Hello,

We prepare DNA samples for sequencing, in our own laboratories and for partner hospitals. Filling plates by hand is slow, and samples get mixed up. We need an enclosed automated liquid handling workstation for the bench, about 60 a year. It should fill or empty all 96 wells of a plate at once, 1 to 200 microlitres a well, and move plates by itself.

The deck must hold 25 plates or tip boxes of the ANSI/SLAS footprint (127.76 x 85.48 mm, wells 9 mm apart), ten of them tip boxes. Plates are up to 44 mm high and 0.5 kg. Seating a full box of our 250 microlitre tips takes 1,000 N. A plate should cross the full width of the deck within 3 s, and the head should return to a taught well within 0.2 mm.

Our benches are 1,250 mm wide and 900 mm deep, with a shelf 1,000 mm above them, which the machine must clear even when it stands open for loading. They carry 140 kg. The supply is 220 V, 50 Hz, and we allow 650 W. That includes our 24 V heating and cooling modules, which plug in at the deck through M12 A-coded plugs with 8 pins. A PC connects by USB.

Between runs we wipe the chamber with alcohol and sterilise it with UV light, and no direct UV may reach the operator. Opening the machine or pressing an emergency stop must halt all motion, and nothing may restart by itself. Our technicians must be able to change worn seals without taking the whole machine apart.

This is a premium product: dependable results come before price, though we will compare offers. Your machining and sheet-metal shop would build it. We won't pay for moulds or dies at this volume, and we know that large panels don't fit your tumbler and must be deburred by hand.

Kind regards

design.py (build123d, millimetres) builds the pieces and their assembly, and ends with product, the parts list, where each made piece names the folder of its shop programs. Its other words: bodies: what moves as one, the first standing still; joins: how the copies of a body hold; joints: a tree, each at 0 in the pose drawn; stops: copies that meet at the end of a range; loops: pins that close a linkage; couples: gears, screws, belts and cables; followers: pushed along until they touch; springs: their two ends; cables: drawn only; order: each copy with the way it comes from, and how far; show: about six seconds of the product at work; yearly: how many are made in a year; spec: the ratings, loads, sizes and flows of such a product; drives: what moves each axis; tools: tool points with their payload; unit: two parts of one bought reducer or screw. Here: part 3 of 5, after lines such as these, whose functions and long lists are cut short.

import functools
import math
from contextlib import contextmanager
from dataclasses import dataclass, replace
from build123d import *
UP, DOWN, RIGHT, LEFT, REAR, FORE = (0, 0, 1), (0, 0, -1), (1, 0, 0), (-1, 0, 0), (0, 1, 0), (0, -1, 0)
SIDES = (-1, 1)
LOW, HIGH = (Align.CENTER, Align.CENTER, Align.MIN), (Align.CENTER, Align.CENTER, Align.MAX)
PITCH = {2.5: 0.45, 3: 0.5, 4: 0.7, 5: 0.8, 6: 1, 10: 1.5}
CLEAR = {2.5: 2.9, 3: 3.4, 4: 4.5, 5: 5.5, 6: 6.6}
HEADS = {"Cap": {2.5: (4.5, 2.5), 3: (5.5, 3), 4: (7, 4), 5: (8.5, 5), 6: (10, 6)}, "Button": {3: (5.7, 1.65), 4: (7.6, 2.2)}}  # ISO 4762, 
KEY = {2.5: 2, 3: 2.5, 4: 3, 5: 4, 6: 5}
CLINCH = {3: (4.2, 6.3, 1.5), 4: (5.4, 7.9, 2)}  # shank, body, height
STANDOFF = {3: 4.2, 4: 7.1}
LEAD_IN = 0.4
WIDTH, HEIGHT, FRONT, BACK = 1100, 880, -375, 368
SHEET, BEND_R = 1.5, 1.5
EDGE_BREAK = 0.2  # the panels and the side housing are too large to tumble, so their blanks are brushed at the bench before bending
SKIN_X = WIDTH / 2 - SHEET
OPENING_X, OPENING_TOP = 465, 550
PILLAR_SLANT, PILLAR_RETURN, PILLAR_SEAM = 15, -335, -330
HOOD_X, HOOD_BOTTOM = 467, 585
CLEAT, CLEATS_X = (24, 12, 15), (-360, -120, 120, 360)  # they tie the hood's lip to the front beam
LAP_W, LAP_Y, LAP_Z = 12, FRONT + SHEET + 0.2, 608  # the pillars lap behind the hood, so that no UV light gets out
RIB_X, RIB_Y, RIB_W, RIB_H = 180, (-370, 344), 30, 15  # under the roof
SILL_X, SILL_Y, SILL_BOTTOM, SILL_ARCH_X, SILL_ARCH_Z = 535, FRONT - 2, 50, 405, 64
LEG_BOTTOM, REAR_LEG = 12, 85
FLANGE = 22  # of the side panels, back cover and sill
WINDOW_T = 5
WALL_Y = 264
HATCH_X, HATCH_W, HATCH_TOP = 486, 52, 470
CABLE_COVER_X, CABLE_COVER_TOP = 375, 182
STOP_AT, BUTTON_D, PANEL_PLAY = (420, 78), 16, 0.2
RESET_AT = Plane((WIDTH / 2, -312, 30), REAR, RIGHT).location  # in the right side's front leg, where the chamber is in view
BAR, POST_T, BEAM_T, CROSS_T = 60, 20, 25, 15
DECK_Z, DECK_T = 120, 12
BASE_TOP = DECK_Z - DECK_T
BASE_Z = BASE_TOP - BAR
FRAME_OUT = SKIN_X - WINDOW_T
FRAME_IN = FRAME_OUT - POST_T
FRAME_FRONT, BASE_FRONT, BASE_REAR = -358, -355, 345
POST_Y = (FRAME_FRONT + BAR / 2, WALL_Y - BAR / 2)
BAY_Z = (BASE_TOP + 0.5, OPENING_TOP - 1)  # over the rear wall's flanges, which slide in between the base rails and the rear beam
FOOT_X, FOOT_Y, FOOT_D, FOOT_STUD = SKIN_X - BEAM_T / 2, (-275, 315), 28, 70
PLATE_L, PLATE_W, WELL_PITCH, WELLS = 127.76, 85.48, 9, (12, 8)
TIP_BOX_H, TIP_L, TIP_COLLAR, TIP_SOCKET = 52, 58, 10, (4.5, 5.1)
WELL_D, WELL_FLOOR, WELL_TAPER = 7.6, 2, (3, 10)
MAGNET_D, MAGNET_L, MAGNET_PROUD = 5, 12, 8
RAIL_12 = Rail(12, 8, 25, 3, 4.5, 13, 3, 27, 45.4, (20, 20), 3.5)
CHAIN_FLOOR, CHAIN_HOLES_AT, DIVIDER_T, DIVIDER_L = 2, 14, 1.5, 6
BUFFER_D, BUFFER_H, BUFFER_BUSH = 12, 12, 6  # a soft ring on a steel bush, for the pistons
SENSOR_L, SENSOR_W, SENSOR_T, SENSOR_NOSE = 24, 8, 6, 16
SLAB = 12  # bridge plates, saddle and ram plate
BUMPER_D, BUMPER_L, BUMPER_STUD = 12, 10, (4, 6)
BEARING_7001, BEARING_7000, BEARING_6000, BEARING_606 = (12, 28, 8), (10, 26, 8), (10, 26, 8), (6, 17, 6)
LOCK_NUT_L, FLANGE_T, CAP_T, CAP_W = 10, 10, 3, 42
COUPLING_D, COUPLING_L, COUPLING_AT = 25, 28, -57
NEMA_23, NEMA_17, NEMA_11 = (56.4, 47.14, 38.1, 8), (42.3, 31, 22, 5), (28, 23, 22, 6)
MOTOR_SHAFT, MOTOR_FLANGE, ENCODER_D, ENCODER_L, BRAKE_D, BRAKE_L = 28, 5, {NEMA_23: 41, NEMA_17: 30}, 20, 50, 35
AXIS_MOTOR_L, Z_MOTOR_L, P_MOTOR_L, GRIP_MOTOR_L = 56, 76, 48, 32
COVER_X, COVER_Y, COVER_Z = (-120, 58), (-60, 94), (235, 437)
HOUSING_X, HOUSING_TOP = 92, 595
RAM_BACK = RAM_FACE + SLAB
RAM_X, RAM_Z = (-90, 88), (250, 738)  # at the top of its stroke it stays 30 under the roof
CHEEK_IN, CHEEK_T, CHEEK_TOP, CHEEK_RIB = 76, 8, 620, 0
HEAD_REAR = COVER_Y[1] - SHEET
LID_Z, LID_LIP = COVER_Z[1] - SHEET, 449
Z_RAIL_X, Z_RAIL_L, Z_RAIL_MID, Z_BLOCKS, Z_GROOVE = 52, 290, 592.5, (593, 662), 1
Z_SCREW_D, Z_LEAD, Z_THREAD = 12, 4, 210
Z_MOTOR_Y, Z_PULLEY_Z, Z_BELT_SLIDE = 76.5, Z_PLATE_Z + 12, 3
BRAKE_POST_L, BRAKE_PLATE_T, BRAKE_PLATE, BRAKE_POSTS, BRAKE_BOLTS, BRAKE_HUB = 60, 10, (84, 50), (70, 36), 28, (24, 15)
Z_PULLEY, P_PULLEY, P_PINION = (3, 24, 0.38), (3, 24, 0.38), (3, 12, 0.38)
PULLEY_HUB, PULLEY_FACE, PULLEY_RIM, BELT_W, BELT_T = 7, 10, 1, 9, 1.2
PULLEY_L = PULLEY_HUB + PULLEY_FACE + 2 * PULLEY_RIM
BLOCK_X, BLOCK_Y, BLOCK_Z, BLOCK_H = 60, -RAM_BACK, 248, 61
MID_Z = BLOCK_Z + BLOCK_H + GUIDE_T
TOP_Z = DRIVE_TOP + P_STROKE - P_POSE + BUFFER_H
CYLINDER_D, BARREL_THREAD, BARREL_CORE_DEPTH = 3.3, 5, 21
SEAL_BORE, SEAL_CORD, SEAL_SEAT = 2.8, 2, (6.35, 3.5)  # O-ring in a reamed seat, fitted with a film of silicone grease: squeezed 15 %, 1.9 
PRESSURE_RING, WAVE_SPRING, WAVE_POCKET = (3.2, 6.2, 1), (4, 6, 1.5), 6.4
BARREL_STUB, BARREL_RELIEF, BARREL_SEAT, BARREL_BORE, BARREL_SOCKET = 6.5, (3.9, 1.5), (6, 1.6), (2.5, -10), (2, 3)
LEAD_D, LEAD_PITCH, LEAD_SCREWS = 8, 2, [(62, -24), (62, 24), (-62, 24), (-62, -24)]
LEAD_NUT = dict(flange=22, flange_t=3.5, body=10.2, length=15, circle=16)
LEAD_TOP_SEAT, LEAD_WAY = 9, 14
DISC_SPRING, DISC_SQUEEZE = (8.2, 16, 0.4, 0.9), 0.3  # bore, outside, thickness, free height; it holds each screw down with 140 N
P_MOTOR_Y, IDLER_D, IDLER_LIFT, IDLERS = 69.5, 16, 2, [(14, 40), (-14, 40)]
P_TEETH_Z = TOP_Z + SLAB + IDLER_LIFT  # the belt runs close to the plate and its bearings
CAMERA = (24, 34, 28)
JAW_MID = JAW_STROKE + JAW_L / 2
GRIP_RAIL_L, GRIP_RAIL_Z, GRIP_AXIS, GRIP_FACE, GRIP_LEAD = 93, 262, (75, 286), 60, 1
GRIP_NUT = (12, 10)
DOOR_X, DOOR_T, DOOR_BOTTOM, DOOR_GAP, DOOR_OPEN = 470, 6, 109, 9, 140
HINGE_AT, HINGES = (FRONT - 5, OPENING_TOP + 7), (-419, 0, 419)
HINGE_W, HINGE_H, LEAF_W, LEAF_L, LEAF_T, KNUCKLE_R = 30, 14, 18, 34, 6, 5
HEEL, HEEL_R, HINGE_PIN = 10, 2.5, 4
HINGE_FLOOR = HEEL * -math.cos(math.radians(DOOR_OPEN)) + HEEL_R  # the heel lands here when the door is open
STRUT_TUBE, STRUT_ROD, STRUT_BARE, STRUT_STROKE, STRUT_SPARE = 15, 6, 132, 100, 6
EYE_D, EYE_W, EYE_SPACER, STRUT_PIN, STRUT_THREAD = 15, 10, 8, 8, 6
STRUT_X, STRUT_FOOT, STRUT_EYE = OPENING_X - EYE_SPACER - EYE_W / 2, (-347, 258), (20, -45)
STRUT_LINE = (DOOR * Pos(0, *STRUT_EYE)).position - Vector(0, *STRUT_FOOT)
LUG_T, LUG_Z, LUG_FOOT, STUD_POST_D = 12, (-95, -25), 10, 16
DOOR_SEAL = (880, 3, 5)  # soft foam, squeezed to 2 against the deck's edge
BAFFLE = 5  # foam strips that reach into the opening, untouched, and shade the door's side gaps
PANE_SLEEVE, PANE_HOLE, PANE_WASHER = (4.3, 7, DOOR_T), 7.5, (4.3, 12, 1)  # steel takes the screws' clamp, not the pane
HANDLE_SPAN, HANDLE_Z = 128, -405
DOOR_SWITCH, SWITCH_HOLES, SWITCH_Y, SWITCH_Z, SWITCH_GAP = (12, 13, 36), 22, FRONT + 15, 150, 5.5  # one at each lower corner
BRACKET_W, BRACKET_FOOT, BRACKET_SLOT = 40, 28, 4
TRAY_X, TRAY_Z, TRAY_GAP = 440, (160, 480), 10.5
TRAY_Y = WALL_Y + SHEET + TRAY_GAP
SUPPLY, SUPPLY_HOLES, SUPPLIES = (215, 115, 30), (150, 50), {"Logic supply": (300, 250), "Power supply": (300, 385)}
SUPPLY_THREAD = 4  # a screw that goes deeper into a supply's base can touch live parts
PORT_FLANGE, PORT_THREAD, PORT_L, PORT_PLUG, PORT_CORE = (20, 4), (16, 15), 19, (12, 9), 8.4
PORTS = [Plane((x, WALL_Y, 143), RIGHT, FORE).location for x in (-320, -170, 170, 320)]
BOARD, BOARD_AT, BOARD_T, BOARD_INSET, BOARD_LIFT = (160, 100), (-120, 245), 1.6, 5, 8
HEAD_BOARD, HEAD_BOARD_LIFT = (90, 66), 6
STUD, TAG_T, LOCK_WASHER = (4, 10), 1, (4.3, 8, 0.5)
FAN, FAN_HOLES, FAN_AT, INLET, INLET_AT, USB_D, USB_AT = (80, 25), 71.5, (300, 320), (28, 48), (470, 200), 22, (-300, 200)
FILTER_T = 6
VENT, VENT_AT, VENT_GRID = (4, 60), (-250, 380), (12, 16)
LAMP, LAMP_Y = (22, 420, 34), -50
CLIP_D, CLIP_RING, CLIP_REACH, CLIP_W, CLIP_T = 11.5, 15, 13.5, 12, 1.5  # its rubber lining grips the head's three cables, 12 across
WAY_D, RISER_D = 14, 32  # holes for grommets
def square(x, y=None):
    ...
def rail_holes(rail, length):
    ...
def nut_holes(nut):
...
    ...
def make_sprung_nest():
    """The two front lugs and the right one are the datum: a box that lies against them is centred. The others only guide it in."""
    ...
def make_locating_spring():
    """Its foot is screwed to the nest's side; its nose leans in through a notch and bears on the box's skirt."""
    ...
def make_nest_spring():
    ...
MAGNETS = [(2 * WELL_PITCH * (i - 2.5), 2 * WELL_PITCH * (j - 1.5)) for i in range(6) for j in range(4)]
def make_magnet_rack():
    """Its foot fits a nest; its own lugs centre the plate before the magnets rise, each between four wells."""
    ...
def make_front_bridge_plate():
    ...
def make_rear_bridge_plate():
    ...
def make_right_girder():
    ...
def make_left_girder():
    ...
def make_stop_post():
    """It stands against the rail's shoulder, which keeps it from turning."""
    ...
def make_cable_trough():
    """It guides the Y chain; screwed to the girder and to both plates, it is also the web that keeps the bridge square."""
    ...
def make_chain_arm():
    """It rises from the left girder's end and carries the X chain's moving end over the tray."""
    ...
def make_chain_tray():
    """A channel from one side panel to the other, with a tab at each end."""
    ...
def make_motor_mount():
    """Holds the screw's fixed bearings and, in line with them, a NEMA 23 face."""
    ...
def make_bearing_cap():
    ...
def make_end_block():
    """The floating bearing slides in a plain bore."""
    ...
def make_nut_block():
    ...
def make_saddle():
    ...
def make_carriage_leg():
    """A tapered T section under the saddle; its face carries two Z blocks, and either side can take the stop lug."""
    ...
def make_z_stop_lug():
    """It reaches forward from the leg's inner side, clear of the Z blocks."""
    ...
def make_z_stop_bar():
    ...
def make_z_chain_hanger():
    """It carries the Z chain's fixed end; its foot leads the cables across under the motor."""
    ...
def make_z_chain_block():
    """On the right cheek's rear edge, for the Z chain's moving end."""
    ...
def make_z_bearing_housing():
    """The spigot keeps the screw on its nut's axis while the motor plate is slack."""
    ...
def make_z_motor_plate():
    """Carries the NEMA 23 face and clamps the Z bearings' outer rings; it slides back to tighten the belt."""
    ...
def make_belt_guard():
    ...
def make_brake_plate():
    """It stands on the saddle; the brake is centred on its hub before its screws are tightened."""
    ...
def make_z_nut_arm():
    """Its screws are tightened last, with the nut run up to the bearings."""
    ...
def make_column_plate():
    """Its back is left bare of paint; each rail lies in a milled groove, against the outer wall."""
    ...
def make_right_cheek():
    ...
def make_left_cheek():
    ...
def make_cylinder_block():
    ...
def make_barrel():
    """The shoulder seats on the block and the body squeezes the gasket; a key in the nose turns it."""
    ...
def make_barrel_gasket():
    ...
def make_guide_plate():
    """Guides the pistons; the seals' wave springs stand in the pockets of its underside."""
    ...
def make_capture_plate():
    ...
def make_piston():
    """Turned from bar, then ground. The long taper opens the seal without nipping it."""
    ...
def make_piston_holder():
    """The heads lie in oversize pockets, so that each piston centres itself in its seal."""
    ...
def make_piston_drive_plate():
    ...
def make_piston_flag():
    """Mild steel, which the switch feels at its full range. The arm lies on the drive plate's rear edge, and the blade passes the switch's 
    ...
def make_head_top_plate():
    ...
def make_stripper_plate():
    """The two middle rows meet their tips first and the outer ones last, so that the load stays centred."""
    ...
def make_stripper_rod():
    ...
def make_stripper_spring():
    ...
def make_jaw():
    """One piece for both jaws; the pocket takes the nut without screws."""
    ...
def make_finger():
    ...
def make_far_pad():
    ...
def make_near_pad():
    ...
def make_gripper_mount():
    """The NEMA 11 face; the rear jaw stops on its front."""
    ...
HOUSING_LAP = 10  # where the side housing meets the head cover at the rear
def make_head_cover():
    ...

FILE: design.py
def make_side_housing(edge=EDGE_BREAK):
    with BuildPart() as housing:
        folded([(COVER_X[1] + 1, COVER_Y[0]), (HOUSING_X, COVER_Y[0]), (HOUSING_X, COVER_Y[1]), (HOUSING_LAP, COVER_Y[1])], plan(BLOCK_Z), HOUSING_TOP - BLOCK_Z)
        window((CHEEK_RIB, COVER_Y[1] + 20), (COVER_Z[1], HOUSING_TOP + 20), 5, side_view(HOUSING_LAP), HOUSING_X - HOUSING_LAP)
        clearance(HOUSING_SCREWS)
        clearance(COVER_REAR_SCREWS)
        break_edges(housing, edge)
    return housing.part


def make_head_lid():
    inner, rib = CHEEK_IN - 1, CHEEK_RIB + 7
    with BuildPart() as lid:
        folded([(RAM_BACK, LID_LIP), (RAM_BACK, LID_Z), (HEAD_REAR - 0.5, LID_Z)], side_view(RAM_X[0]), -2 * RAM_X[0])
        for s in SIDES:
            block((s * inner, s * HOUSING_X), (RAM_BACK, rib), (LID_Z, LID_LIP), Mode.SUBTRACT)
            block(about(s * Z_RAIL_X, RAIL_12.width + 2), (RAM_BACK, RAM_BACK + SHEET), (LID_LIP - 3, LID_LIP), Mode.SUBTRACT)  # clears the Z rails
        hole(Z_SCREW_D + 4, LID_Z, COVER_Z[1])  # the Z screw's end dips in at the top of the stroke
        clearance(CHEEK_CLIP_SCREW.on(CHEEK_CLIP))
        clinched(LID_CLIP_SCREW.on(LID_CLIP))
        clinched(LID_SCREWS)
        clearance(LID_TOP_SCREWS)
    return lid.part


def circuit_board(size):
    with BuildPart() as board:
        block(about(0, size[0]), about(0, size[1]), (0, BOARD_T))
        hole(3.2, 0, BOARD_T, board_holes(size))
    return board.part


def make_head_board():
    return circuit_board(HEAD_BOARD)


def make_controller_board():
    return circuit_board(BOARD)


# ---------------------------------------------------------------- enclosure

ROOF_UNDER = HEIGHT - SHEET
LAP_BEND = OPENING_X + (LAP_Y - FRONT) / SLOPE


def cut_back(by, z0, z1):
    """Takes the pillar's return off between two heights, and so much of its face."""
    along = Vector(1, SLOPE).normalized()
    start, across = Vector(OPENING_X, FRONT) + along * by, Vector(-along.Y, along.X) * 60
    outline([tuple(p)[:2] for p in (start - across, start + across, start + across - along * 30, start - across - along * 30)], plan(z0), z1 - z0, Mode.SUBTRACT)
    block((OPENING_X, OPENING_X + SHEET), (FRONT + 10, PILLAR_RETURN), (z0, z1), Mode.SUBTRACT)


@functools.cache
def make_right_pillar(edge=EDGE_BREAK):
    with BuildPart() as sheet:
        folded([(OPENING_X, PILLAR_RETURN), (OPENING_X, FRONT), (WIDTH / 2, FRONT + PILLAR_SLANT), (WIDTH / 2, PILLAR_SEAM)], plan(LEG_BOTTOM), ROOF_UNDER - LEG_BOTTOM)
        cut_back(5.5, LEG_BOTTOM, DECK_Z + 0.5)  # the return stands only in the opening
        cut_back(5.5, OPENING_TOP - 1, HEIGHT)
        cut_back(13, LAP_Z - 2, HEIGHT)
        folded([(HOOD_X - LAP_W, LAP_Y), (LAP_BEND, LAP_Y), (LAP_BEND + 10, LAP_Y + 10 * SLOPE)], plan(LAP_Z), ROOF_UNDER - LAP_Z)
        block((0, HOOD_X + 0.5), (FRONT, 0), (ROOF_UNDER - BEND_R, HEIGHT), Mode.SUBTRACT)  # clears the hood's bend
        hole(STRUT_PIN + 0.5, OPENING_X, OPENING_X + SHEET, [side_view(0).location * Pos(*STRUT_FOOT)])
        for joint in (PILLAR_SCREWS, SKIRT_SCREWS, SWITCH_SCREW.on(SWITCHES[1])):
            clearance(joint)
        break_edges(sheet, edge)
    return sheet.part


def make_left_pillar(edge=EDGE_BREAK):
    return other_hand(make_right_pillar(edge))


@functools.cache
def side_panel(edge):
    x, first, rear = WIDTH / 2, PILLAR_SEAM + 0.5, BACK - SHEET
    last, top = rear - BEND_ZONE - SHEET, ROOF_UNDER - BEND_ZONE - SHEET
    with BuildPart() as panel:
        folded([(x, LEG_BOTTOM), (x, ROOF_UNDER), (x - FLANGE, ROOF_UNDER)], front_view(last), last - first)
        folded([(x, first), (x, rear), (x - FLANGE, rear)], plan(LEG_BOTTOM), top - LEG_BOTTOM)
        window((POST_Y[0] + BAR / 2, POST_Y[1] - BAR / 2), (DECK_Z + 4, OPENING_TOP - 4), 10, side_view(SKIN_X), SHEET)
        window((POST_Y[0] + BAR, BACK - REAR_LEG), (0, BASE_Z), 10, side_view(SKIN_X), SHEET)
        clearance(PANEL_SCREWS)
        clearance(SKIRT_SCREWS)
        clearance(CHAIN_TRAY_SCREWS)
        clinched(ROOF_SCREWS)
        clinched(BACK_SCREWS)
        studded(PANEL_EARTHS[1])
        break_edges(panel, edge)
    return panel.part


def make_right_side_panel(edge=EDGE_BREAK):
    with BuildPart() as panel:
        add(side_panel(edge))
        hole(BUTTON_D + PANEL_PLAY, 0, -SHEET, [RESET_AT])
    return panel.part


def make_left_side_panel(edge=EDGE_BREAK):
    return other_hand(side_panel(edge))


def make_side_window():
    with BuildPart() as pane:
        window((FRAME_FRONT + 2, WALL_Y), (DECK_Z - DECK_T + 1, OPENING_TOP + BAR), 3, side_view(FRAME_OUT), WINDOW_T, Mode.ADD)
        for joint in (PILLAR_SCREWS, PANEL_SCREWS):
            hole(CLEAR[4] + 1, 0, -joint.grip, joint.places)  # room for the pane to grow
    return pane.part


def make_hood(edge=EDGE_BREAK):
    """Front and roof in one; its lower lip is screwed to cleats on the front beam."""
    relief = HOOD_X + SHEET
    ear = [(HOOD_X, FRONT + 4.5), (relief, FRONT + 4.5), (relief, LAP_Y), (LAP_BEND, LAP_Y), (WIDTH / 2, FRONT + PILLAR_SLANT), (WIDTH / 2, BACK), (HOOD_X, BACK)]
    with BuildPart() as hood:
        folded([(BACK, HEIGHT), (FRONT, HEIGHT), (FRONT, HOOD_BOTTOM), (FRAME_FRONT, HOOD_BOTTOM)], side_view(-HOOD_X), 2 * HOOD_X)
        for s in SIDES:
            outline([(s * x, y) for x, y in ear], plan(ROOF_UNDER), SHEET)
        for joint in (ROOF_SCREWS, ROOF_REAR_SCREWS, RIB_SCREWS, HOOD_SCREWS):
            clearance(joint)
        studded(HOOD_EARTH)
        break_edges(hood, edge)
    return hood.part


def make_hood_cleat():
    with BuildPart() as cleat:
        block(about(-CLEAT[0] / 4, CLEAT[0]), (-CLEAT[1], 0), (0, CLEAT[2]))
        clearance(CLEAT_SCREW, sunk=CLEAT[1])
        tapped(HOOD_SCREW, through=CLEAT[2])
    return cleat.part


def make_roof_rib():
    (x0, x1), low = about(RIB_X, RIB_W), ROOF_UNDER - RIB_H
    with BuildPart() as rib:
        folded([(x1, low), (x1, ROOF_UNDER), (x0, ROOF_UNDER), (x0, low)], front_view(RIB_Y[1]), RIB_Y[1] - RIB_Y[0])
        clinched(RIB_SCREWS)
    return rib.part


def make_back_cover(edge=EDGE_BREAK):
    lip = WIDTH / 2 - FLANGE - 1
    with BuildPart() as cover:
        folded([(BACK, LEG_BOTTOM), (BACK, ROOF_UNDER), (BACK - FLANGE, ROOF_UNDER)], side_view(-lip), 2 * lip)
        block(about(0, WIDTH), (BACK - SHEET, BACK), (LEG_BOTTOM, ROOF_UNDER - BEND_ZONE - SHEET))
        for s in SIDES:  # shuts the side panels' open corners
            block((s * (lip + SHEET), s * WIDTH / 2), (BACK - SHEET, BACK), (LEG_BOTTOM, ROOF_UNDER))
        window(about(0, 2 * OPENING_X), (0, BASE_Z), 10, front_view(BACK), SHEET)
        with BuildSketch(front_view(BACK)):
            with Locations(VENT_AT), GridLocations(VENT_GRID[0], 1, VENT_GRID[1], 1):
                SlotOverall(VENT[1], VENT[0], rotation=90)
            for k in range(-4, 5):
                with Locations((FAN_AT[0] + 7 * k, FAN_AT[1])):
                    SlotOverall(2 * round(math.sqrt((FAN[0] / 2 - 3) ** 2 - (7 * k) ** 2)), VENT[0], rotation=90)
            with Locations(INLET_AT):
                Rectangle(INLET[0] + 0.2, INLET[1] + 0.2)
            with Locations(USB_AT):
                Circle(USB_D / 2 + 0.1)
        extrude(amount=SHEET, mode=Mode.SUBTRACT)
        for joint in (BACK_SCREWS, BAY_SCREWS, FAN_SCREWS):
            clearance(joint)
        clinched(SOCKET_SCREWS)
        clinched(ROOF_REAR_SCREWS)
        studded(COVER_EARTH)
        break_edges(cover, edge)
    return cover.part


def make_rear_wall(edge=EDGE_BREAK):
    """Its flanges are the lid and the floor of the electrics' bay, which they shut off from the chamber; the back cover is screwed to their lips."""
    rear, lips, end = BACK - SHEET, WIDTH / 2 - FLANGE - 2, SKIN_X - 0.5
    (floor, lid), bay = BAY_Z, [(WALL_Y, z) for z in BAY_Z[::-1]]
    with BuildPart() as wall:
        folded([(rear - 2, lid), *bay, (rear - 2, floor)], side_view(-end), 2 * end)
        block(about(0, 2 * (lips + SHEET)), (rear - BEND_ZONE - SHEET, BACK), BAY_Z, Mode.SUBTRACT)  # bend reliefs
        folded([(rear - SHEET, lid + FLANGE), (rear - SHEET, lid), *bay, (rear - SHEET, floor), (rear - SHEET, floor - FLANGE)], side_view(-lips), 2 * lips)
        for s in SIDES:
            window(about(s * HATCH_X, HATCH_W - 22), (DECK_Z + 25, HATCH_TOP - 25), 8, front_view(WALL_Y + SHEET), SHEET)
        hole(PORT_THREAD[0] + PANEL_PLAY, 0, -SHEET, PORTS)
        hole(WAY_D, 0, SHEET, WALL_GROMMETS)
        hole(RISER_D, 0, SHEET, LID_GROMMETS)
        for joint in (WALL_SCREWS, TRAY_SCREWS):
            clearance(joint)
        for joint in (HATCH_SCREWS, CABLE_COVER_SCREWS, BAY_SCREWS):
            clinched(joint)
        studded(WALL_EARTH)
        break_edges(wall, edge)
    return wall.part


def make_hatch():
    with BuildPart() as hatch:
        window(about(HATCH_X, HATCH_W), (DECK_Z + 1, HATCH_TOP), 2, front_view(WALL_Y), SHEET, Mode.ADD)
        clearance(HATCH_SCREWS)
    return hatch.part


def make_cable_cover():
    """Frames the deck modules' sockets. The wall behind it is shut, and it holds nothing else."""
    with BuildPart() as cover:
        window(about(0, 2 * CABLE_COVER_X), (DECK_Z + 1, CABLE_COVER_TOP), 2, front_view(WALL_Y), SHEET, Mode.ADD)
        hole(PORT_FLANGE[0] + 2, 0, SHEET, PORTS)
        hole(HEADS["Button"][TRAY_SCREWS.d][0] + 1.4, 0, SHEET, TRAY_SCREWS.places)
        clearance(CABLE_COVER_SCREWS)
    return cover.part


def make_electrics_tray():
    with BuildPart() as tray:
        folded([(TRAY_Y + FLANGE, TRAY_Z[1]), (TRAY_Y, TRAY_Z[1]), (TRAY_Y, TRAY_Z[0]), (TRAY_Y + FLANGE, TRAY_Z[0])], side_view(-TRAY_X), 2 * TRAY_X)
        for joint in (TRAY_SCREWS, BOARD_SCREWS):
            hole(STANDOFF[joint.d], 0, -joint.grip - TRAY_GAP - SHEET, joint.places)
        for joint in MODULE_SCREWS:
            clinched(joint)
        studded(*TRAY_EARTHS)
        clearance(SUPPLY_SCREWS)
    return tray.part


def make_sill(edge=EDGE_BREAK):
    end, flange = (SILL_X, SILL_Y + SLOPE * (SILL_X - OPENING_X)), OPENING_X - 10
    with BuildPart() as sill:
        folded([(-end[0], end[1]), (-OPENING_X, SILL_Y), (OPENING_X, SILL_Y), end], plan(SILL_BOTTOM), BASE_TOP - SILL_BOTTOM)
        block(about(0, 2 * flange + 4), (SILL_Y, SILL_Y + SHEET), (BASE_TOP - BEND_ZONE - SHEET, BASE_TOP), Mode.SUBTRACT)  # bend reliefs
        folded([(SILL_Y + FLANGE, BASE_TOP), (SILL_Y, BASE_TOP), (SILL_Y, SILL_ARCH_Z)], side_view(-flange), 2 * flange)
        outline([(-SILL_ARCH_X - 6, SILL_BOTTOM), (SILL_ARCH_X + 6, SILL_BOTTOM), (SILL_ARCH_X - 6, SILL_ARCH_Z), (6 - SILL_ARCH_X, SILL_ARCH_Z)], front_view(SILL_Y + SHEET), SHEET, Mode.SUBTRACT)
        hole(BUTTON_D + PANEL_PLAY, 0, -SHEET, [front_view(SILL_Y).location * Pos(*STOP_AT)])
        clearance(SILL_SCREWS)
        break_edges(sill, edge)
    return sill.part


def make_lintel(edge=EDGE_BREAK):
    """Closes the gap between the front beam and the shut door."""
    with BuildPart() as strip:
        window(about(0, 2 * OPENING_X - 2), (FRONT, FRAME_FRONT + BEAM_T), 2, plan(OPENING_TOP), -SHEET, Mode.ADD)
        for x in HINGES:
            window(about(x, LEAF_W + 4), (FRONT - 5, FRONT + 7), 2, plan(OPENING_TOP), -SHEET)
        clearance(LINTEL_SCREWS)
        break_edges(strip, edge)
    return strip.part


def make_door_pane():
    with BuildPart() as pane:
        window(about(0, 2 * DOOR_X), (DOOR_BOTTOM - HINGE_AT[1], -DOOR_GAP), 5, front_view(DOOR_T / 2), DOOR_T, Mode.ADD)
        for joint in PANE_SCREWS:
            hole(PANE_HOLE, 0, -joint.grip, joint.places)
    return pane.part


def make_door_seal():
    with BuildPart() as strip:
        block(about(0, DOOR_SEAL[0]), (DOOR_T / 2, DOOR_T / 2 + DOOR_SEAL[1]), about(DECK_Z - DECK_T / 2 - HINGE_AT[1], DOOR_SEAL[2]))
    return strip.part


def make_door_baffle():
    with BuildPart() as strip:
        block(about(OPENING_X - 1 - BAFFLE / 2, BAFFLE), (DOOR_T / 2, DOOR_T / 2 + BAFFLE), (DECK_Z + 1 - HINGE_AT[1], -DOOR_GAP - 1))
    return strip.part


def make_keeper_bracket():
    """Its slots let the keeper be set opposite its switch."""
    with BuildPart() as bracket:
        folded([(DOOR_SWITCH[0] - 2, 0), (-KEEPER_LIFT, 0), (-KEEPER_LIFT, -BRACKET_FOOT)], front_view(BRACKET_W / 2), BRACKET_W)
        with BuildSketch():
            with Locations(*(at[:2] for at, _ in KEEPER_SCREW.spots)):
                SlotCenterToCenter(BRACKET_SLOT, CLEAR[KEEPER_SCREW.d])
        extrude(amount=-SHEET, mode=Mode.SUBTRACT)
        clinched(BRACKET_SCREW)
    return bracket.part


def make_hinge_block():
    """The fork's floor rises behind the pin, to stop the leaf's heel."""
    with BuildPart() as fork:
        block(about(0, HINGE_W), (HINGE_FLOOR, FRAME_FRONT - HINGE_AT[0]), (-HINGE_H / 2, HEEL))
        block(about(0, HINGE_W), (-KNUCKLE_R, HINGE_FLOOR), about(0, HINGE_H))
        block(about(0, LEAF_W + 0.4), (-KNUCKLE_R, HINGE_FLOOR), about(0, HINGE_H), Mode.SUBTRACT)
        hole(HINGE_PIN - 0.02, -HINGE_W, HINGE_W, [side_view(0)])
        tapped(HINGE_SCREWS)
    return fork.part


def make_hinge_leaf():
    inner, outer = DOOR_T / 2, DOOR_T / 2 + LEAF_T
    profile = [(outer, -LEAF_L), (outer, -KNUCKLE_R), (KNUCKLE_R, -HEEL_R), (KNUCKLE_R, KNUCKLE_R), (-HEEL_R, KNUCKLE_R), (-KNUCKLE_R, HEEL_R), (-HEEL, HEEL_R), (-HEEL, -HEEL_R), (-KNUCKLE_R, -HEEL_R), (inner, -DOOR_GAP + 2.5), (inner, -LEAF_L)]
    with BuildPart() as leaf:
        outline(profile, side_view(-HINGE_W / 2), HINGE_W, rounds={2: 4.5, 3: 4, 5: 4.2, 8: 4.2, 9: 4.2})
        for s in SIDES:  # the knuckle is narrower than the plate
            block((s * LEAF_W / 2, s * HINGE_W), (-HEEL, outer), (-DOOR_GAP - 1, KNUCKLE_R), Mode.SUBTRACT)
        disc(2 * HEEL_R, -LEAF_W / 2, LEAF_W / 2, [side_view(0).location * Pos(-HEEL, 0)])
        hole(HINGE_PIN + 0.03, -LEAF_W, LEAF_W, [side_view(0)])
        tapped(LEAF_SCREWS, through=LEAF_T)
    return leaf.part


def make_strut_lug():
    """Its long foot spreads the gas spring's push over the pane."""
    (z0, z1), eye, sole, crown = LUG_Z, about(STRUT_EYE[1], 16), DOOR_T / 2, STRUT_EYE[0] + 8
    edge = [(sole, z0), (sole + LUG_FOOT, z0), (sole + LUG_FOOT, eye[0] - 18), (crown, eye[0]), (crown, eye[1]), (STRUT_EYE[0] - 2, z1), (sole, z1)]
    with BuildPart() as lug:
        outline(edge, side_view(-LUG_T / 2), LUG_T, rounds={1: 2, 2: 8.5})
        hole(STRUT_THREAD, -LUG_T, LUG_T, [side_view(0).location * Pos(*STRUT_EYE)])  # tapped for the gas spring's pin
        tapped(LUG_SCREWS)
    return lug.part


STUD_POST_L = FRAME_IN - OPENING_X - SHEET


def make_stud_post():
    """Leads the gas spring's push past the pillar's sheet into the upright."""
    with BuildPart() as spacer:
        disc(STUD_POST_D, 0, STUD_POST_L)
        chamfer(spacer.edges().filter_by(GeomType.CIRCLE), 0.5)
        thread(STRUT_THREAD, 0, 14, [Pos(0, 0, STUD_POST_L), Rot(180, 0, 0)])
    return spacer.part


# ---------------------------------------------------------------- bought parts


def make_ring(bore, outside, length):
    with BuildPart() as ring:
        disc(outside, 0, length)
        hole(bore, 0, length)
    return ring.part


def make_screw(head, d, length):
    across, high = HEADS[head][d]
    with BuildPart() as screw:
        with BuildSketch(Plane.XZ):
            with BuildLine():
                Polyline((across / 2, 0.15 * high), (across / 2, 0), (d / 2, 0), (d / 2, 0.12 * d - length), (0.38 * d, -length), (0, -length), (0, high), ((0.45 if head == "Cap" else 0.22) * across, high))
                if head == "Cap":
                    Polyline((0.45 * across, high), (across / 2, 0.9 * high), (across / 2, 0.15 * high))
                else:
                    RadiusArc((0.22 * across, high), (across / 2, 0.15 * high), 0.7 * across)
            make_face()
        revolve(axis=Axis.Z)
        with BuildSketch(plan(high)):
            RegularPolygon(KEY[d] / 2 * (1 if head == "Cap" else 0.8), 6, major_radius=False)
        extrude(amount=-0.55 * high, mode=Mode.SUBTRACT)
    return screw.part


def make_set_screw(length):
    with BuildPart() as screw:
        disc(3, 0, -length)
        chamfer(screw.edges().sort_by(Axis.Z)[0], 0.36)
        with BuildSketch():
            RegularPolygon(0.75, 6, major_radius=False)
        extrude(amount=-1.5, mode=Mode.SUBTRACT)
    return screw.part


def make_shoulder_screw(d, length, thread_d, thread_l, head_d, head_h):  # ISO 7379
    with BuildPart() as screw:
        disc(thread_d, -thread_l, 0)
        disc(d - 0.02, 0, length)
        disc(head_d, length, length + head_h)
        with BuildSketch(plan(length + head_h)):
            RegularPolygon(d / 4, 6, major_radius=False)
        extrude(amount=-0.6 * head_h, mode=Mode.SUBTRACT)
    return screw.part


def make_nut(d, flats, high):
    with BuildPart() as nut:
        with BuildSketch():
            RegularPolygon(flats / 2, 6, major_radius=False)
            Circle(d / 2, mode=Mode.SUBTRACT)
        extrude(amount=high)
    return nut.part


def make_clinch_nut(d):
    shank, body, high = CLINCH[d]
    with BuildPart() as nut:
        disc(body, 0, high)
        disc(shank, -0.9, 0)
        hole(d, -0.9, high)
    return nut.part


def make_earth_stud():
    with BuildPart() as stud:
        disc(STUD[0], 0, STUD[1])
        chamfer(stud.edges().sort_by(Axis.Z)[-1], 0.45)
    return stud.part


def make_pin(d, length, edge):
    with BuildPart() as pin:
        disc(d, 0, length)
        chamfer(pin.edges().filter_by(GeomType.CIRCLE), edge)
    return pin.part


def make_piston_seal():
    with BuildPart() as ring:
        Torus((SEAL_BORE + SEAL_CORD) / 2, SEAL_CORD / 2)
    return ring.part


def make_bearing_ring(size, inner):
    bore, outside, width = size
    split = bore + 0.32 * (outside - bore)
    with BuildPart() as ring:
        add(make_ring(bore, split, width) if inner else make_ring(split + 0.6, outside, width))
        if size == BEARING_606:
            with Locations((0, 0, width / 2)):
                Torus(split / 2 + 0.5, width / 4 + (0 if inner else 0.03), mode=Mode.ADD if inner else Mode.SUBTRACT)
    return ring.part


def make_foot():
    with BuildPart() as foot:
        disc(FOOT_D, 0, 8)
        chamfer(foot.edges().sort_by(Axis.Z)[-1], 3)
        disc(10, 8, FOOT_STUD)
    return foot.part


def rail_section(rail, play):
    w, n, h = rail.width / 2 + play, rail.width * 0.39 + play, rail.height
    half = [(w, -play), (w, h * 0.45), (n, h * 0.58), (n, h * 0.68), (w, h * 0.8), (w, h + play)]
    return half + [(-y, z) for y, z in half[::-1]]


def make_rail(rail, length):
    with BuildPart() as bar:
        outline(rail_section(rail, 0), side_view(-length / 2), length)
        with Locations(*((x, 0, rail.height) for x in rail_holes(rail, length))):
            CounterBoreHole(rail.screw / 2 + 0.25, rail.screw / 2 + (1.75 if rail.screw > 3 else 1.5), rail.sink)
    return bar.part


def make_rail_block(rail):
    with BuildPart() as carriage:
        block(about(0, 0.68 * rail.block_l), about(0, rail.block_w), (rail.gap, rail.top))
        block(about(0, rail.block_l), about(0, rail.block_w - 1), (rail.gap, rail.top - 0.6))  # end caps and wipers
        outline(rail_section(rail, 0.05), side_view(-rail.block_l / 2), rail.block_l, Mode.SUBTRACT)
        hole(rail.screw, rail.top, rail.top - rail.thread_depth, square(*rail.holes))
    return carriage.part


def make_buffer():
    with BuildPart() as buffer:
        disc(BUFFER_D, 0, BUFFER_H)
        hole(CLEAR[BUFFER_SCREW.d], 0, BUFFER_BUSH)
        hole(HEADS["Cap"][BUFFER_SCREW.d][0] + 0.5, BUFFER_BUSH, BUFFER_H)
    return buffer.part


def make_bumper():
    with BuildPart() as bumper:
        disc(BUMPER_D, 0, BUMPER_L)
        fillet(bumper.edges().sort_by(Axis.Z)[-1], 1)
        disc(BUMPER_STUD[0], -BUMPER_STUD[1], 0)
    return bumper.part


def make_chain_end(chain):
    """The bracket, with the first link's dividers and without its ties for the cables."""
    inside = about(0, chain.inside[1])
    with BuildPart() as bracket:
        block((-chain.end_l, 0), about(0, chain.width), (0, chain.height))
        block((-chain.end_l, 0), inside, (CHAIN_FLOOR, chain.height), Mode.SUBTRACT)
        for y in chain.dividers:
            block((-DIVIDER_L, 0), about(y, DIVIDER_T), (CHAIN_FLOOR, chain.height))
        if chain.shelf:
            block((-DIVIDER_L, 0), inside, about(chain.height / 2, DIVIDER_T))
        clearance(chain_screws(chain, 0))
    return bracket.part


def make_wave_spring():
    return make_ring(*WAVE_SPRING)

def make_disc_spring():
    bore, outside, thick, high = DISC_SPRING
    with BuildPart() as spring:
        with BuildSketch(Plane.XZ):
            Polygon((outside / 2, 0), (outside / 2, thick), (bore / 2, high), (bore / 2, high - thick), align=None)
        revolve(axis=Axis.Z)
    return spring.part


def make_home_sensor():
    with BuildPart() as sensor:
        block((SENSOR_NOSE - SENSOR_L, SENSOR_NOSE), about(0, SENSOR_W), (0, SENSOR_T))
        clearance(SENSOR_SCREW, sunk=SENSOR_T)
    return sensor.part


def make_cable_clip():
    middle = front_view(CLIP_W / 2).location * Pos(CLIP_REACH, CLIP_RING / 2)
    with BuildPart() as clip:
        block((-5, CLIP_REACH), about(0, CLIP_W), (0, CLIP_T))
        disc(CLIP_RING, 0, CLIP_W, [middle])
        block(about(CLIP_REACH, 6), about(0, CLIP_W), (0, CLIP_T))
        hole(CLIP_D, 0, CLIP_W, [middle])
        clearance(CHEEK_CLIP_SCREW)
    return clip.part


def flat(d, z0, z1, places=((0, 0),)):
    """The flat of a D shaft, toward +x."""
    with Locations(*places):
        block((d / 2 - 0.5, d), (-d, d), (z0, z1), Mode.SUBTRACT)


def make_ball_screw(d, length, journal, bearing_w, end_d, end_l, tail_d=0):
    """Machined for a bearing pair, a lock nut and a drive end, and for a floating bearing if it has a tail."""
    end = -2 * bearing_w - LOCK_NUT_L - 1
    with BuildPart() as screw:
        disc(d, 0, length)
        disc(journal, end, 0)
        disc(end_d, end - end_l, end)
        flat(end_d, end - end_l, end - 1)
        if tail_d:
            disc(tail_d, length, length + BEARING_6000[2] + 3)
            disc(tail_d, length + BEARING_6000[2], length + BEARING_6000[2] + 1, mode=Mode.SUBTRACT)
            disc(tail_d - 0.4, length + BEARING_6000[2], length + BEARING_6000[2] + 1)
    return screw.part


def make_circlip():  # DIN 471, 10
    with BuildPart() as clip:
        disc(13.5, 0, 1)
        hole(BEARING_6000[0] - 0.4, 0, 1)
        block((0, 8), (-1, 1), (0, 1), Mode.SUBTRACT)
    return clip.part


def make_ball_nut(nut):
    with BuildPart() as body:
        disc(nut["flange"], -FLANGE_T, 0)
        block(about(0, nut["flange"]), about(0, nut["flats"]), (-FLANGE_T, 0), Mode.INTERSECT)
        disc(nut["body"], 0, nut["length"] - FLANGE_T)
        hole(CLEAR[4], -FLANGE_T, 0, nut_holes(nut))
        hole(nut["bore"], -FLANGE_T, nut["length"])
    return body.part


def make_lock_nut(d, outside):
    with BuildPart() as nut:
        disc(outside, 0, LOCK_NUT_L)
        hole(d, 0, LOCK_NUT_L)
        with PolarLocations(outside / 2, 4):
            Box(2.4, 3, 4, align=LOW, mode=Mode.SUBTRACT)
    return nut.part


def make_coupling():
    with BuildPart() as coupling:
        disc(COUPLING_D, 0, COUPLING_L)
        hole(NEMA_23[3], 0, COUPLING_L)
        hole(10, COUPLING_L / 2 + 1, COUPLING_L)
        for z in (0, COUPLING_L - 9):  # the slits of the two clamp hubs
            block((-COUPLING_D, 0), (-0.5, 0.5), (z, z + 9), Mode.SUBTRACT)
    return coupling.part


def make_motor(face, length):
    side, bolts, pilot, shaft = face
    with BuildPart() as case:
        block(about(0, side), about(0, side), (-length, 0))
        chamfer(case.edges().filter_by(Axis.Z), side / 22)
        disc(pilot, 0, 1.6)
        if face == NEMA_23:
            hole(5.1, 0, -length, square(bolts))
            for x, y in square(bolts):
                block((x - math.copysign(4.8, x), 2 * x), (y - math.copysign(4.8, y), 2 * y), (-length, -MOTOR_FLANGE), Mode.SUBTRACT)
        else:
            hole(3 if face == NEMA_17 else 2.5, 0, -4.5, square(bolts))
        hole(shaft + 0.1, 2, 4 - length)
    return case.part


def make_motor_shaft(face, length):
    with BuildPart() as shaft:
        disc(face[3], 4 - length, MOTOR_SHAFT)
        flat(face[3], MOTOR_SHAFT - 22, MOTOR_SHAFT)
    return shaft.part


def make_can(d, length):
    """An encoder on a motor's rear, or the brake's case, with its socket toward -x. The encoder's socket takes the windings' leads too"""
    with BuildPart() as can:
        disc(d, -length, 0)
        chamfer(can.edges().sort_by(Axis.Z)[0], 1.5)
        block((-d / 2 - 2, 0), (-6, 6), about(-length / 2, 10))
    return can.part


def make_brake():
    with BuildPart() as brake:
        add(make_can(BRAKE_D, BRAKE_L))
        hole(BRAKE_HUB[0] + 1, 0, -BRAKE_HUB[1] - 4)
        hole(CLEAR[4], 0, -BRAKE_L, square(BRAKE_BOLTS))
    return brake.part


def make_brake_hub():
    with BuildPart() as hub:
        disc(BRAKE_HUB[0], 0, BRAKE_HUB[1])
        hole(NEMA_23[3], 0, BRAKE_HUB[1])
        hole(3, 0, BRAKE_HUB[0], [Plane((0, 0, PULLEY_HUB / 2), z_dir=RIGHT)])
    return hub.part


def tip_radius(pulley):
    return round(pulley[0] * pulley[1] / math.pi / 2 - pulley[2], 2)


def hub_radius(pulley):
    return round(tip_radius(pulley) + 2)


def make_pulley(pulley, bore, flanged):
    r, teeth, top = tip_radius(pulley), PULLEY_HUB + PULLEY_RIM, PULLEY_HUB + PULLEY_RIM + PULLEY_FACE
    with BuildPart() as wheel:
        with BuildSketch(plan(teeth)):
            Circle(r)
            with PolarLocations(r - 0.08 * pulley[0], pulley[1]):
                Circle(0.3 * pulley[0], mode=Mode.SUBTRACT)
        extrude(amount=PULLEY_FACE)
        disc(2 * hub_radius(pulley), 0, teeth)
        if flanged:
            disc(2 * hub_radius(pulley), top, top + PULLEY_RIM)
        hole(bore, 0, top + PULLEY_RIM)
        hole(3, 0, 2 * r, [Plane((0, 0, PULLEY_HUB / 2), z_dir=RIGHT)])
    return wheel.part


def make_belt(wheels):
    """A band round wheels (x, y, radius), anticlockwise; a negative radius is an idler on its back. Teeth are left off."""
    with BuildPart() as belt:
        with BuildSketch():
            for grow, mode in ((BELT_T, Mode.ADD), (0, Mode.SUBTRACT)):
                rims = [(Vector(x, y), (r if r > 0 else r - BELT_T) + grow) for x, y, r in wheels]
                normals = []
                for (a, ra), (b, rb) in zip(rims, rims[1:] + rims[:1]):
                    normals.append((b - a).normalized().rotate(Axis.Z, -math.degrees(math.acos((ra - rb) / (b - a).length))))
                with BuildLine():
                    for k, (c, r) in enumerate(rims):
                        (c2, r2), before, after = rims[(k + 1) % len(rims)], normals[k - 1], normals[k]
                        TangentArc(c + before * r, c + after * r, tangent=before.rotate(Axis.Z, 90))
                        Line(c + after * r, c2 + after * r2)
                make_face(mode=mode)
        extrude(amount=BELT_W)
    return belt.part


BELT_LIFT = PULLEY_HUB + PULLEY_RIM + (PULLEY_FACE - BELT_W) / 2
Z_WHEELS = [(0, y, tip_radius(Z_PULLEY)) for y in (0, Z_MOTOR_Y)]
P_WHEELS = [(x, y, tip_radius(P_PULLEY)) for x, y in LEAD_SCREWS]
P_WHEELS[2:2] = [(*IDLERS[0], -IDLER_D / 2), (0, P_MOTOR_Y, tip_radius(P_PINION)), (*IDLERS[1], -IDLER_D / 2)]


def make_idler_stud():
    with BuildPart() as stud:
        disc(4, -8, 0)
        with BuildSketch():
            RegularPolygon(3.5, 6, major_radius=False)
        extrude(amount=IDLER_LIFT)
        disc(4.95, IDLER_LIFT, IDLER_LIFT + PULLEY_FACE + 0.1)
        disc(7, IDLER_LIFT + PULLEY_FACE + 0.1, IDLER_LIFT + PULLEY_FACE + 2)
    return stud.part


LEAD_SHOULDER = TOP_Z + LEAD_TOP_SEAT - (DISC_SPRING[3] - DISC_SQUEEZE) - BEARING_606[2]
LEAD_TOP = P_TEETH_Z - PULLEY_RIM + PULLEY_L


def make_lead_screw():
    foot = MID_Z + SLAB
    with BuildPart() as screw:
        disc(LEAD_D, 0, LEAD_SHOULDER - foot)
        disc(BEARING_606[0] - 0.01, -BEARING_606[2], LEAD_TOP - foot)  # the journals slide into their bearings
        ends = screw.edges().filter_by(GeomType.CIRCLE).sort_by(Axis.Z)
        chamfer([ends[0], ends[-1]], LEAD_IN)
        flat(BEARING_606[0], P_TEETH_Z + PULLEY_FACE - foot, LEAD_TOP - foot)
    return screw.part


def make_lead_nut():
    with BuildPart() as nut:
        disc(LEAD_NUT["flange"], 0, LEAD_NUT["flange_t"])
        disc(LEAD_NUT["body"], LEAD_NUT["flange_t"] - LEAD_NUT["length"], 0)
        hole(LEAD_D, -LEAD_NUT["length"], LEAD_NUT["length"])
        hole(3.5, 0, LEAD_NUT["flange_t"], PolarLocations(LEAD_NUT["circle"] / 2, 4).locations)
    return nut.part


GRIP_SCREW_L = GRIP_FACE + JAW_MID + GRIP_NUT[1]


def make_grip_screw():
    with BuildPart() as screw:
        disc(NEMA_11[3], 4 - GRIP_MOTOR_L, GRIP_SCREW_L)
    return screw.part


def make_grip_nut():
    with BuildPart() as nut:
        block(about(0, GRIP_NUT[0]), about(0, GRIP_NUT[0]), about(0, GRIP_NUT[1]))
        chamfer(nut.edges().filter_by(Axis.X), 1.2)
        hole(NEMA_11[3], -GRIP_NUT[1], GRIP_NUT[1])
    return nut.part


def make_camera():
    deep, wide, high = CAMERA
    with BuildPart() as camera:
        block(about(0, wide), about(0, high), (0, deep))
        disc(14, 0, 14, [Plane((0, -high / 2, deep / 2), z_dir=FORE)])  # the lens looks down
        clearance(CAMERA_SCREW, sunk=deep)
    return camera.part


def make_strut_rod():
    with BuildPart() as rod:
        disc(STRUT_ROD, 0, STRUT_BARE + 30, [side_view(0)])
        disc(8, 0, 20, [side_view(0)])
        disc(EYE_D, 0.1 - EYE_W / 2, EYE_W / 2 - 0.1)
        hole(STRUT_PIN + 0.1, -EYE_W, EYE_W)
    return rod.part


def make_strut_tube():
    length = STRUT_LINE.length
    with BuildPart() as tube:
        disc(STRUT_TUBE, STRUT_BARE, length - 28, [side_view(0)])
        disc(8, length - 28, length, [side_view(0)])
        disc(EYE_D, 0.1 - EYE_W / 2, EYE_W / 2 - 0.1, [(length, 0)])
        hole(STRUT_PIN + 0.1, -EYE_W, EYE_W, [(length, 0)])
        hole(STRUT_ROD + 0.05, STRUT_BARE, STRUT_BARE + 30 + STRUT_STROKE, [side_view(0)])
    return tube.part


def make_handle():
    with BuildPart() as handle:
        with BuildLine(Plane.XZ) as path:
            FilletPolyline((-HANDLE_SPAN / 2, 0), (-HANDLE_SPAN / 2, 28), (HANDLE_SPAN / 2, 28), (HANDLE_SPAN / 2, 0), radius=12)
        with BuildSketch(Plane((-HANDLE_SPAN / 2, 0, 0))):
            Circle(5)
        sweep(path=path.wire())
        hole(4, 0, 10, [(s * HANDLE_SPAN / 2, 0) for s in SIDES])
    return handle.part


def make_door_switch():
    with BuildPart() as switch:
        window(about(0, DOOR_SWITCH[0]), about(0, DOOR_SWITCH[2]), 2, plan(0), DOOR_SWITCH[1], Mode.ADD)
        hole(4, 0, DOOR_SWITCH[1], [(0, s * SWITCH_HOLES / 2) for s in SIDES])
    return switch.part


def make_stop_button():
    with BuildPart() as button:
        disc(BUTTON_D, -14, 0)
        disc(20, 0, 8)
        disc(24, 8, 18)
        fillet(button.edges().sort_by(Axis.Z)[-1], 7)
    return button.part


def make_stop_contacts():
    with BuildPart() as contacts:
        disc(22, -38, 0)
        hole(BUTTON_D, -14, 0)
    return contacts.part


def make_reset_button():
    with BuildPart() as button:
        disc(18, 0, 2)
        chamfer(button.edges().sort_by(Axis.Z)[-1], 0.8)
        disc(12, 2, 2.3)
        disc(BUTTON_D, -15, 0)
        disc(BUTTON_D - 2, -26, -15)
        with Locations((0, 0, -26)), GridLocations(4, 1, 3, 1):
            Box(0.5, 2.8, 7, align=HIGH)
    return button.part


def make_module_socket():
    face = PORT_FLANGE[1]
    with BuildPart() as socket:
        disc(PORT_FLANGE[0], 0, face)
        chamfer(socket.edges().sort_by(Axis.Z)[-1], 0.4)
        disc(PORT_THREAD[0], -PORT_THREAD[1], 0)
        hole(PORT_PLUG[0], face, face - PORT_PLUG[1])
        disc(PORT_CORE, -PORT_L, face - 0.5)
    return socket.part


def make_socket_cap():
    with BuildPart() as cap:
        disc(15, 0, 5)
        chamfer(cap.edges().sort_by(Axis.Z)[-1], 0.8)
        disc(PORT_PLUG[0], -6, 0)
        hole(PORT_CORE + 0.6, -6, 0)
    return cap.part


def make_supply():
    long, wide, high = SUPPLY
    with BuildPart() as supply:
        block(about(0, long), about(0, wide), (0, high))
        block((-long / 2, 14 - long / 2), about(0, wide - 20), (16, high), Mode.SUBTRACT)  # the terminal strip
        hole(wide / 2, high, high - 2, [(long / 4, 15)])  # the grille
        hole(SUPPLY_SCREWS.d, 0, SUPPLY_THREAD, square(*SUPPLY_HOLES))
    return supply.part


def make_module(size, joint):
    """A cased unit with two ears, and its plugs along both ends."""
    with BuildPart() as module:
        block(about(0, size[0]), about(0, size[1]), (0, 3))
        block(about(0, size[0]), about(0, size[1] - 18), (0, size[2] - 10))
        block(about(0, size[0]), about(0, size[1] - 40), (0, size[2]))
        clearance(joint)
    return module.part


def make_fan():
    with BuildPart() as fan:
        window(about(0, FAN[0]), about(0, FAN[0]), 4, plan(0), -FAN[1], Mode.ADD)
        hole(FAN[0] - 4, 0, -FAN[1])
        disc(30, -2, 2 - FAN[1])
        with Locations((0, 0, -FAN[1] / 2)), PolarLocations(FAN[0] / 3, 7):
            Box(FAN[0] / 3 - 1, 18, 1.2, rotation=(40, 0, 0))
        hole(4, 0, -10, square(FAN_HOLES))
    return fan.part


def make_fan_filter():
    with BuildPart() as frame:
        window(about(0, FAN[0] + 4), about(0, FAN[0] + 4), 6, plan(0), FILTER_T, Mode.ADD)
        hole(FAN[0] - 4, 0, FILTER_T)
        with Locations((0, 0, FILTER_T)), PolarLocations(0, 3, angular_range=180):
            Box(FAN[0], 2, 1.5, align=HIGH)
        hole(CLEAR[4], 0, FILTER_T, square(FAN_HOLES))
    return frame.part


def make_inlet():  # IEC 60320 C14
    with BuildPart() as inlet:
        window(about(0, 50), about(0, INLET[1] + 8), 5, plan(0), 3, Mode.ADD)
        block(about(0, INLET[0]), about(0, INLET[1]), (-45, 0))
        block(about(0, 24), (-21, -4), (-14, 3), Mode.SUBTRACT)
        block(about(0, 19), (8, 21), (3, 6))
        clearance(SOCKET_SCREW)
    return inlet.part


def make_usb_socket():  # USB type B
    with BuildPart() as socket:
        window(about(0, 50), about(0, 28), 5, plan(0), 3, Mode.ADD)
        disc(USB_D, -25, 0)
        block(about(0, 8.5), about(0, 7.8), (-8, 3), Mode.SUBTRACT)
        clearance(SOCKET_SCREW)
    return socket.part


def make_earth_tag():
    with BuildPart() as tag:
        disc(9, 0, TAG_T)
        block((0, 16), (-2.5, 2.5), (0, TAG_T))
        hole(4.3, 0, TAG_T)
    return tag.part


def make_grommet(d):
    with BuildPart() as grommet:
        disc(d, 0, SHEET)
        disc(d + 4, SHEET, SHEET + 2)
        Cone(d / 2 - 0.5, d / 2 + 0.7, 2, align=HIGH)  # the lip that snaps through
        hole(d - 3, -2, SHEET + 2)
    return grommet.part


def make_lamp():
    deep, long, high = LAMP
    with BuildPart() as lamp:
        block(about(0, long + 32), about(0, high), (0, 2))
        block(about(0, long), about(0, high), (0, 8))
        for s in SIDES:
            block((s * long / 2, s * (long / 2 - 14)), about(0, 20), (0, deep + 4))
        disc(16, 14 - long / 2, long / 2 - 14, [Plane((0, 0, deep - 5), z_dir=RIGHT)])
        hole(CLEAR[4], 0, 2, [(s * (long / 2 + 8), 0) for s in SIDES])
    return lamp.part


def make_tip_box():
    with BuildPart() as box:
        window(about(0, PLATE_L), about(0, PLATE_W), 3, plan(0), TIP_BOX_H, Mode.ADD)
        chamfer(box.edges().group_by(Axis.Z)[-1], 2)
        block(about(0, PLATE_L - 8), about(0, PLATE_W - 8), (0, TIP_BOX_H - 3), Mode.SUBTRACT)
        hole(5.8, TIP_BOX_H - 3, TIP_BOX_H, CHANNELS)
    return box.part


def make_tips():
    """96 tips."""
    with BuildPart() as tips:
        block(about(0, WELLS[0] * WELL_PITCH), about(0, WELLS[1] * WELL_PITCH), (0, 1))
        disc(7, 0, TIP_COLLAR, CHANNELS)
        with Locations(*CHANNELS):
            Cone(0.5, 2.8, TIP_L - TIP_COLLAR, align=HIGH)
        with Locations(*CHANNELS), Locations((0, 0, 1)):
            Cone(TIP_SOCKET[0] / 2, TIP_SOCKET[1] / 2, TIP_COLLAR - 1, align=LOW, mode=Mode.SUBTRACT)
    return tips.part


def make_well_plate(high):
    with BuildPart() as plate:
        window(about(0, PLATE_L), about(0, PLATE_W), 3, plan(0), 2.5, Mode.ADD)
        window(about(0, PLATE_L - 2), about(0, PLATE_W - 2), 2, plan(0), high, Mode.ADD)
        hole(WELL_D, WELL_FLOOR + WELL_TAPER[1], high, CHANNELS)
        with Locations(*CHANNELS), Locations((0, 0, WELL_FLOOR)):
            Cone(WELL_TAPER[0] / 2, WELL_D / 2, WELL_TAPER[1], align=LOW, mode=Mode.SUBTRACT)
        hole(MAGNET_D + 0.8, 0, MAGNET_PROUD + 0.5, MAGNETS)
    return plate.part


# ---------------------------------------------------------------- parts list

ALUMINIUM, SHEET_ALUMINIUM = "aluminium 6061-T6", "aluminium 5052-H32"
BRIGHT, NAVY, BLUE, GREY, PALE, OLIVE, BLACK = "anodised aluminium", "#323d4c paint", "#3d4080 paint", "#a9aca3 paint", "#b3c0b3 paint", "#99a186 paint", "#1c1f20 paint"
PIECES, MAKERS = {}, {}


def made(name, make, material=ALUMINIUM, finish=BRIGHT, folder=None, **more):
    MAKERS[name] = make
    PIECES[name] = {"folder": folder or name.lower().replace(" ", "_"), "material": material, "finish": finish, **more}


def bought(name, sold_as, make, *sizes, **more):
    MAKERS[name] = functools.partial(make, *sizes)
    PIECES[name] = {"bought": sold_as, **more}


def threads(d, z0, z1, at=((0, 0),), male=False, pitch=None):
    return [{"male": male, "d": d, "pitch": pitch or PITCH[d], "from": [x, y, z0], "to": [x, y, z1]} for x, y in at]


def steel(grams, finish="ground steel"):
    return {"material": "bearing steel", "finish": finish, "grams": grams}


def plastic(grams, colour="black", material="PA6"):
    return {"material": material, "finish": f"{colour} plastic", "grams": grams}


made("Right base rail", make_right_base_rail, threads=threads(10, BASE_Z, FOOT_STUD + 8, [(FOOT_X, y) for y in FOOT_Y]))
made("Left base rail", make_left_base_rail, threads=threads(10, BASE_Z, FOOT_STUD + 8, [(-FOOT_X, y) for y in FOOT_Y]))
made("Cross rail", make_cross_rail)
made("Deck", make_deck)
made("Front upright", make_front_upright, finish=NAVY)
made("Rear upright", make_rear_upright, finish=BLUE)
made("Right side bar", make_right_side_bar)
made("Left side bar", make_left_side_bar)
made("Front beam", make_front_beam)
made("Rear beam", make_rear_beam)
made("Plain nest", make_plain_nest)
made("Sprung nest", make_sprung_nest)
made("Nest spring", make_nest_spring, "stainless steel 304", "stainless steel")
made("Magnet rack", make_magnet_rack)
made("Front bridge plate", make_front_bridge_plate)
made("Rear bridge plate", make_rear_bridge_plate)
made("Right girder", make_right_girder)
made("Left girder", make_left_girder)
made("Cable trough", make_cable_trough, SHEET_ALUMINIUM)
made("Chain arm", make_chain_arm, SHEET_ALUMINIUM)
made("Chain tray", make_chain_tray, SHEET_ALUMINIUM, "aluminium")
made("Stop post", make_stop_post)
made("Motor mount", make_motor_mount)
made("Bearing cap", make_bearing_cap)
made("End block", make_end_block)
made("Nut block", make_nut_block)
made("Saddle", make_saddle)
made("Carriage leg", make_carriage_leg)
made("Z bearing housing", make_z_bearing_housing)
made("Z motor plate", make_z_motor_plate)
made("Belt guard", make_belt_guard, SHEET_ALUMINIUM)
made("Brake plate", make_brake_plate)
made("Z nut arm", make_z_nut_arm)
made("Column plate", make_column_plate, finish=PALE)
made("Right cheek", make_right_cheek)
made("Left cheek", make_left_cheek)
made("Cylinder block", make_cylinder_block, finish="black anodised", threads=threads(BARREL_THREAD, BLOCK_Z, BLOCK_Z + BARREL_STUB + 1.5, CHANNELS))
made("Barrel", make_barrel, "aluminium 7075-T6", threads=threads(BARREL_THREAD, BARREL_RELIEF[1], BARREL_STUB, male=True))
made("Barrel gasket", make_barrel_gasket, "silicone", "black silicone")
made("Guide plate", make_guide_plate, "acetal (POM)", "white plastic")
made("Capture plate", make_capture_plate)
made("Piston", make_piston, "stainless steel 303", "ground steel")
made("Piston holder", make_piston_holder)
made("Piston drive plate", make_piston_drive_plate)
made("Head top plate", make_head_top_plate)
made("Stripper plate", make_stripper_plate)
made("Stripper rod", make_stripper_rod, "stainless steel 303", "stainless steel")
made("Stripper spring", make_stripper_spring, "stainless steel 304", "stainless steel")
made("Jaw", make_jaw, finish="black anodised")
made("Finger", make_finger, finish="black anodised")
made("Far pad", make_far_pad, "rubber NBR", "black rubber")
made("Near pad", make_near_pad, "rubber NBR", "black rubber")
made("Gripper mount", make_gripper_mount)
made("Head cover", make_head_cover, SHEET_ALUMINIUM, PALE)
made("Side housing", make_side_housing, SHEET_ALUMINIUM, PALE)
made("Head lid", make_head_lid, SHEET_ALUMINIUM, PALE)
made("Head board", make_head_board, "FR4", "green")
made("Controller board", make_controller_board, "FR4", "green")
made("Right pillar", make_right_pillar, SHEET_ALUMINIUM, NAVY)
made("Left pillar", make_left_pillar, SHEET_ALUMINIUM, NAVY)
made("Right side panel", make_right_side_panel, SHEET_ALUMINIUM, NAVY)
made("Left side panel", make_left_side_panel, SHEET_ALUMINIUM, NAVY)
made("Side window", make_side_window, "PC", "clear")
made("Hood", make_hood, SHEET_ALUMINIUM, GREY)
made("Hood cleat", make_hood_cleat)
made("Roof rib", make_roof_rib, SHEET_ALUMINIUM, "aluminium")
made("Back cover", make_back_cover, SHEET_ALUMINIUM, NAVY)
made("Rear wall", make_rear_wall, SHEET_ALUMINIUM, BLUE)
made("Hatch", make_hatch, SHEET_ALUMINIUM, BLUE)
made("Cable cover", make_cable_cover, SHEET_ALUMINIUM, BLACK)
made("Electrics tray", make_electrics_tray, SHEET_ALUMINIUM, "aluminium")
made("Sill", make_sill, SHEET_ALUMINIUM, OLIVE)
made("Lintel", make_lintel, SHEET_ALUMINIUM)
made("Door pane", make_door_pane, "PC", "clear")
made("Door seal", make_door_seal, "foam", "light grey foam")
made("Door baffle", make_door_baffle, "foam", "light grey foam")
made("Keeper bracket", make_keeper_bracket, SHEET_ALUMINIUM)
made("Hinge block", make_hinge_block)
made("Hinge leaf", make_hinge_leaf, "stainless steel 303", "stainless steel")
made("Strut lug", make_strut_lug)
made("Stud post", make_stud_post)
made("Locating spring", make_locating_spring, "stainless spring steel 301", "stainless steel", flexible=True)
made("Z stop lug", make_z_stop_lug)
made("Z stop bar", make_z_stop_bar)
made("Z chain hanger", make_z_chain_hanger, SHEET_ALUMINIUM)
made("Z chain block", make_z_chain_block)
made("Piston flag", make_piston_flag, "steel DC01", "zinc steel")
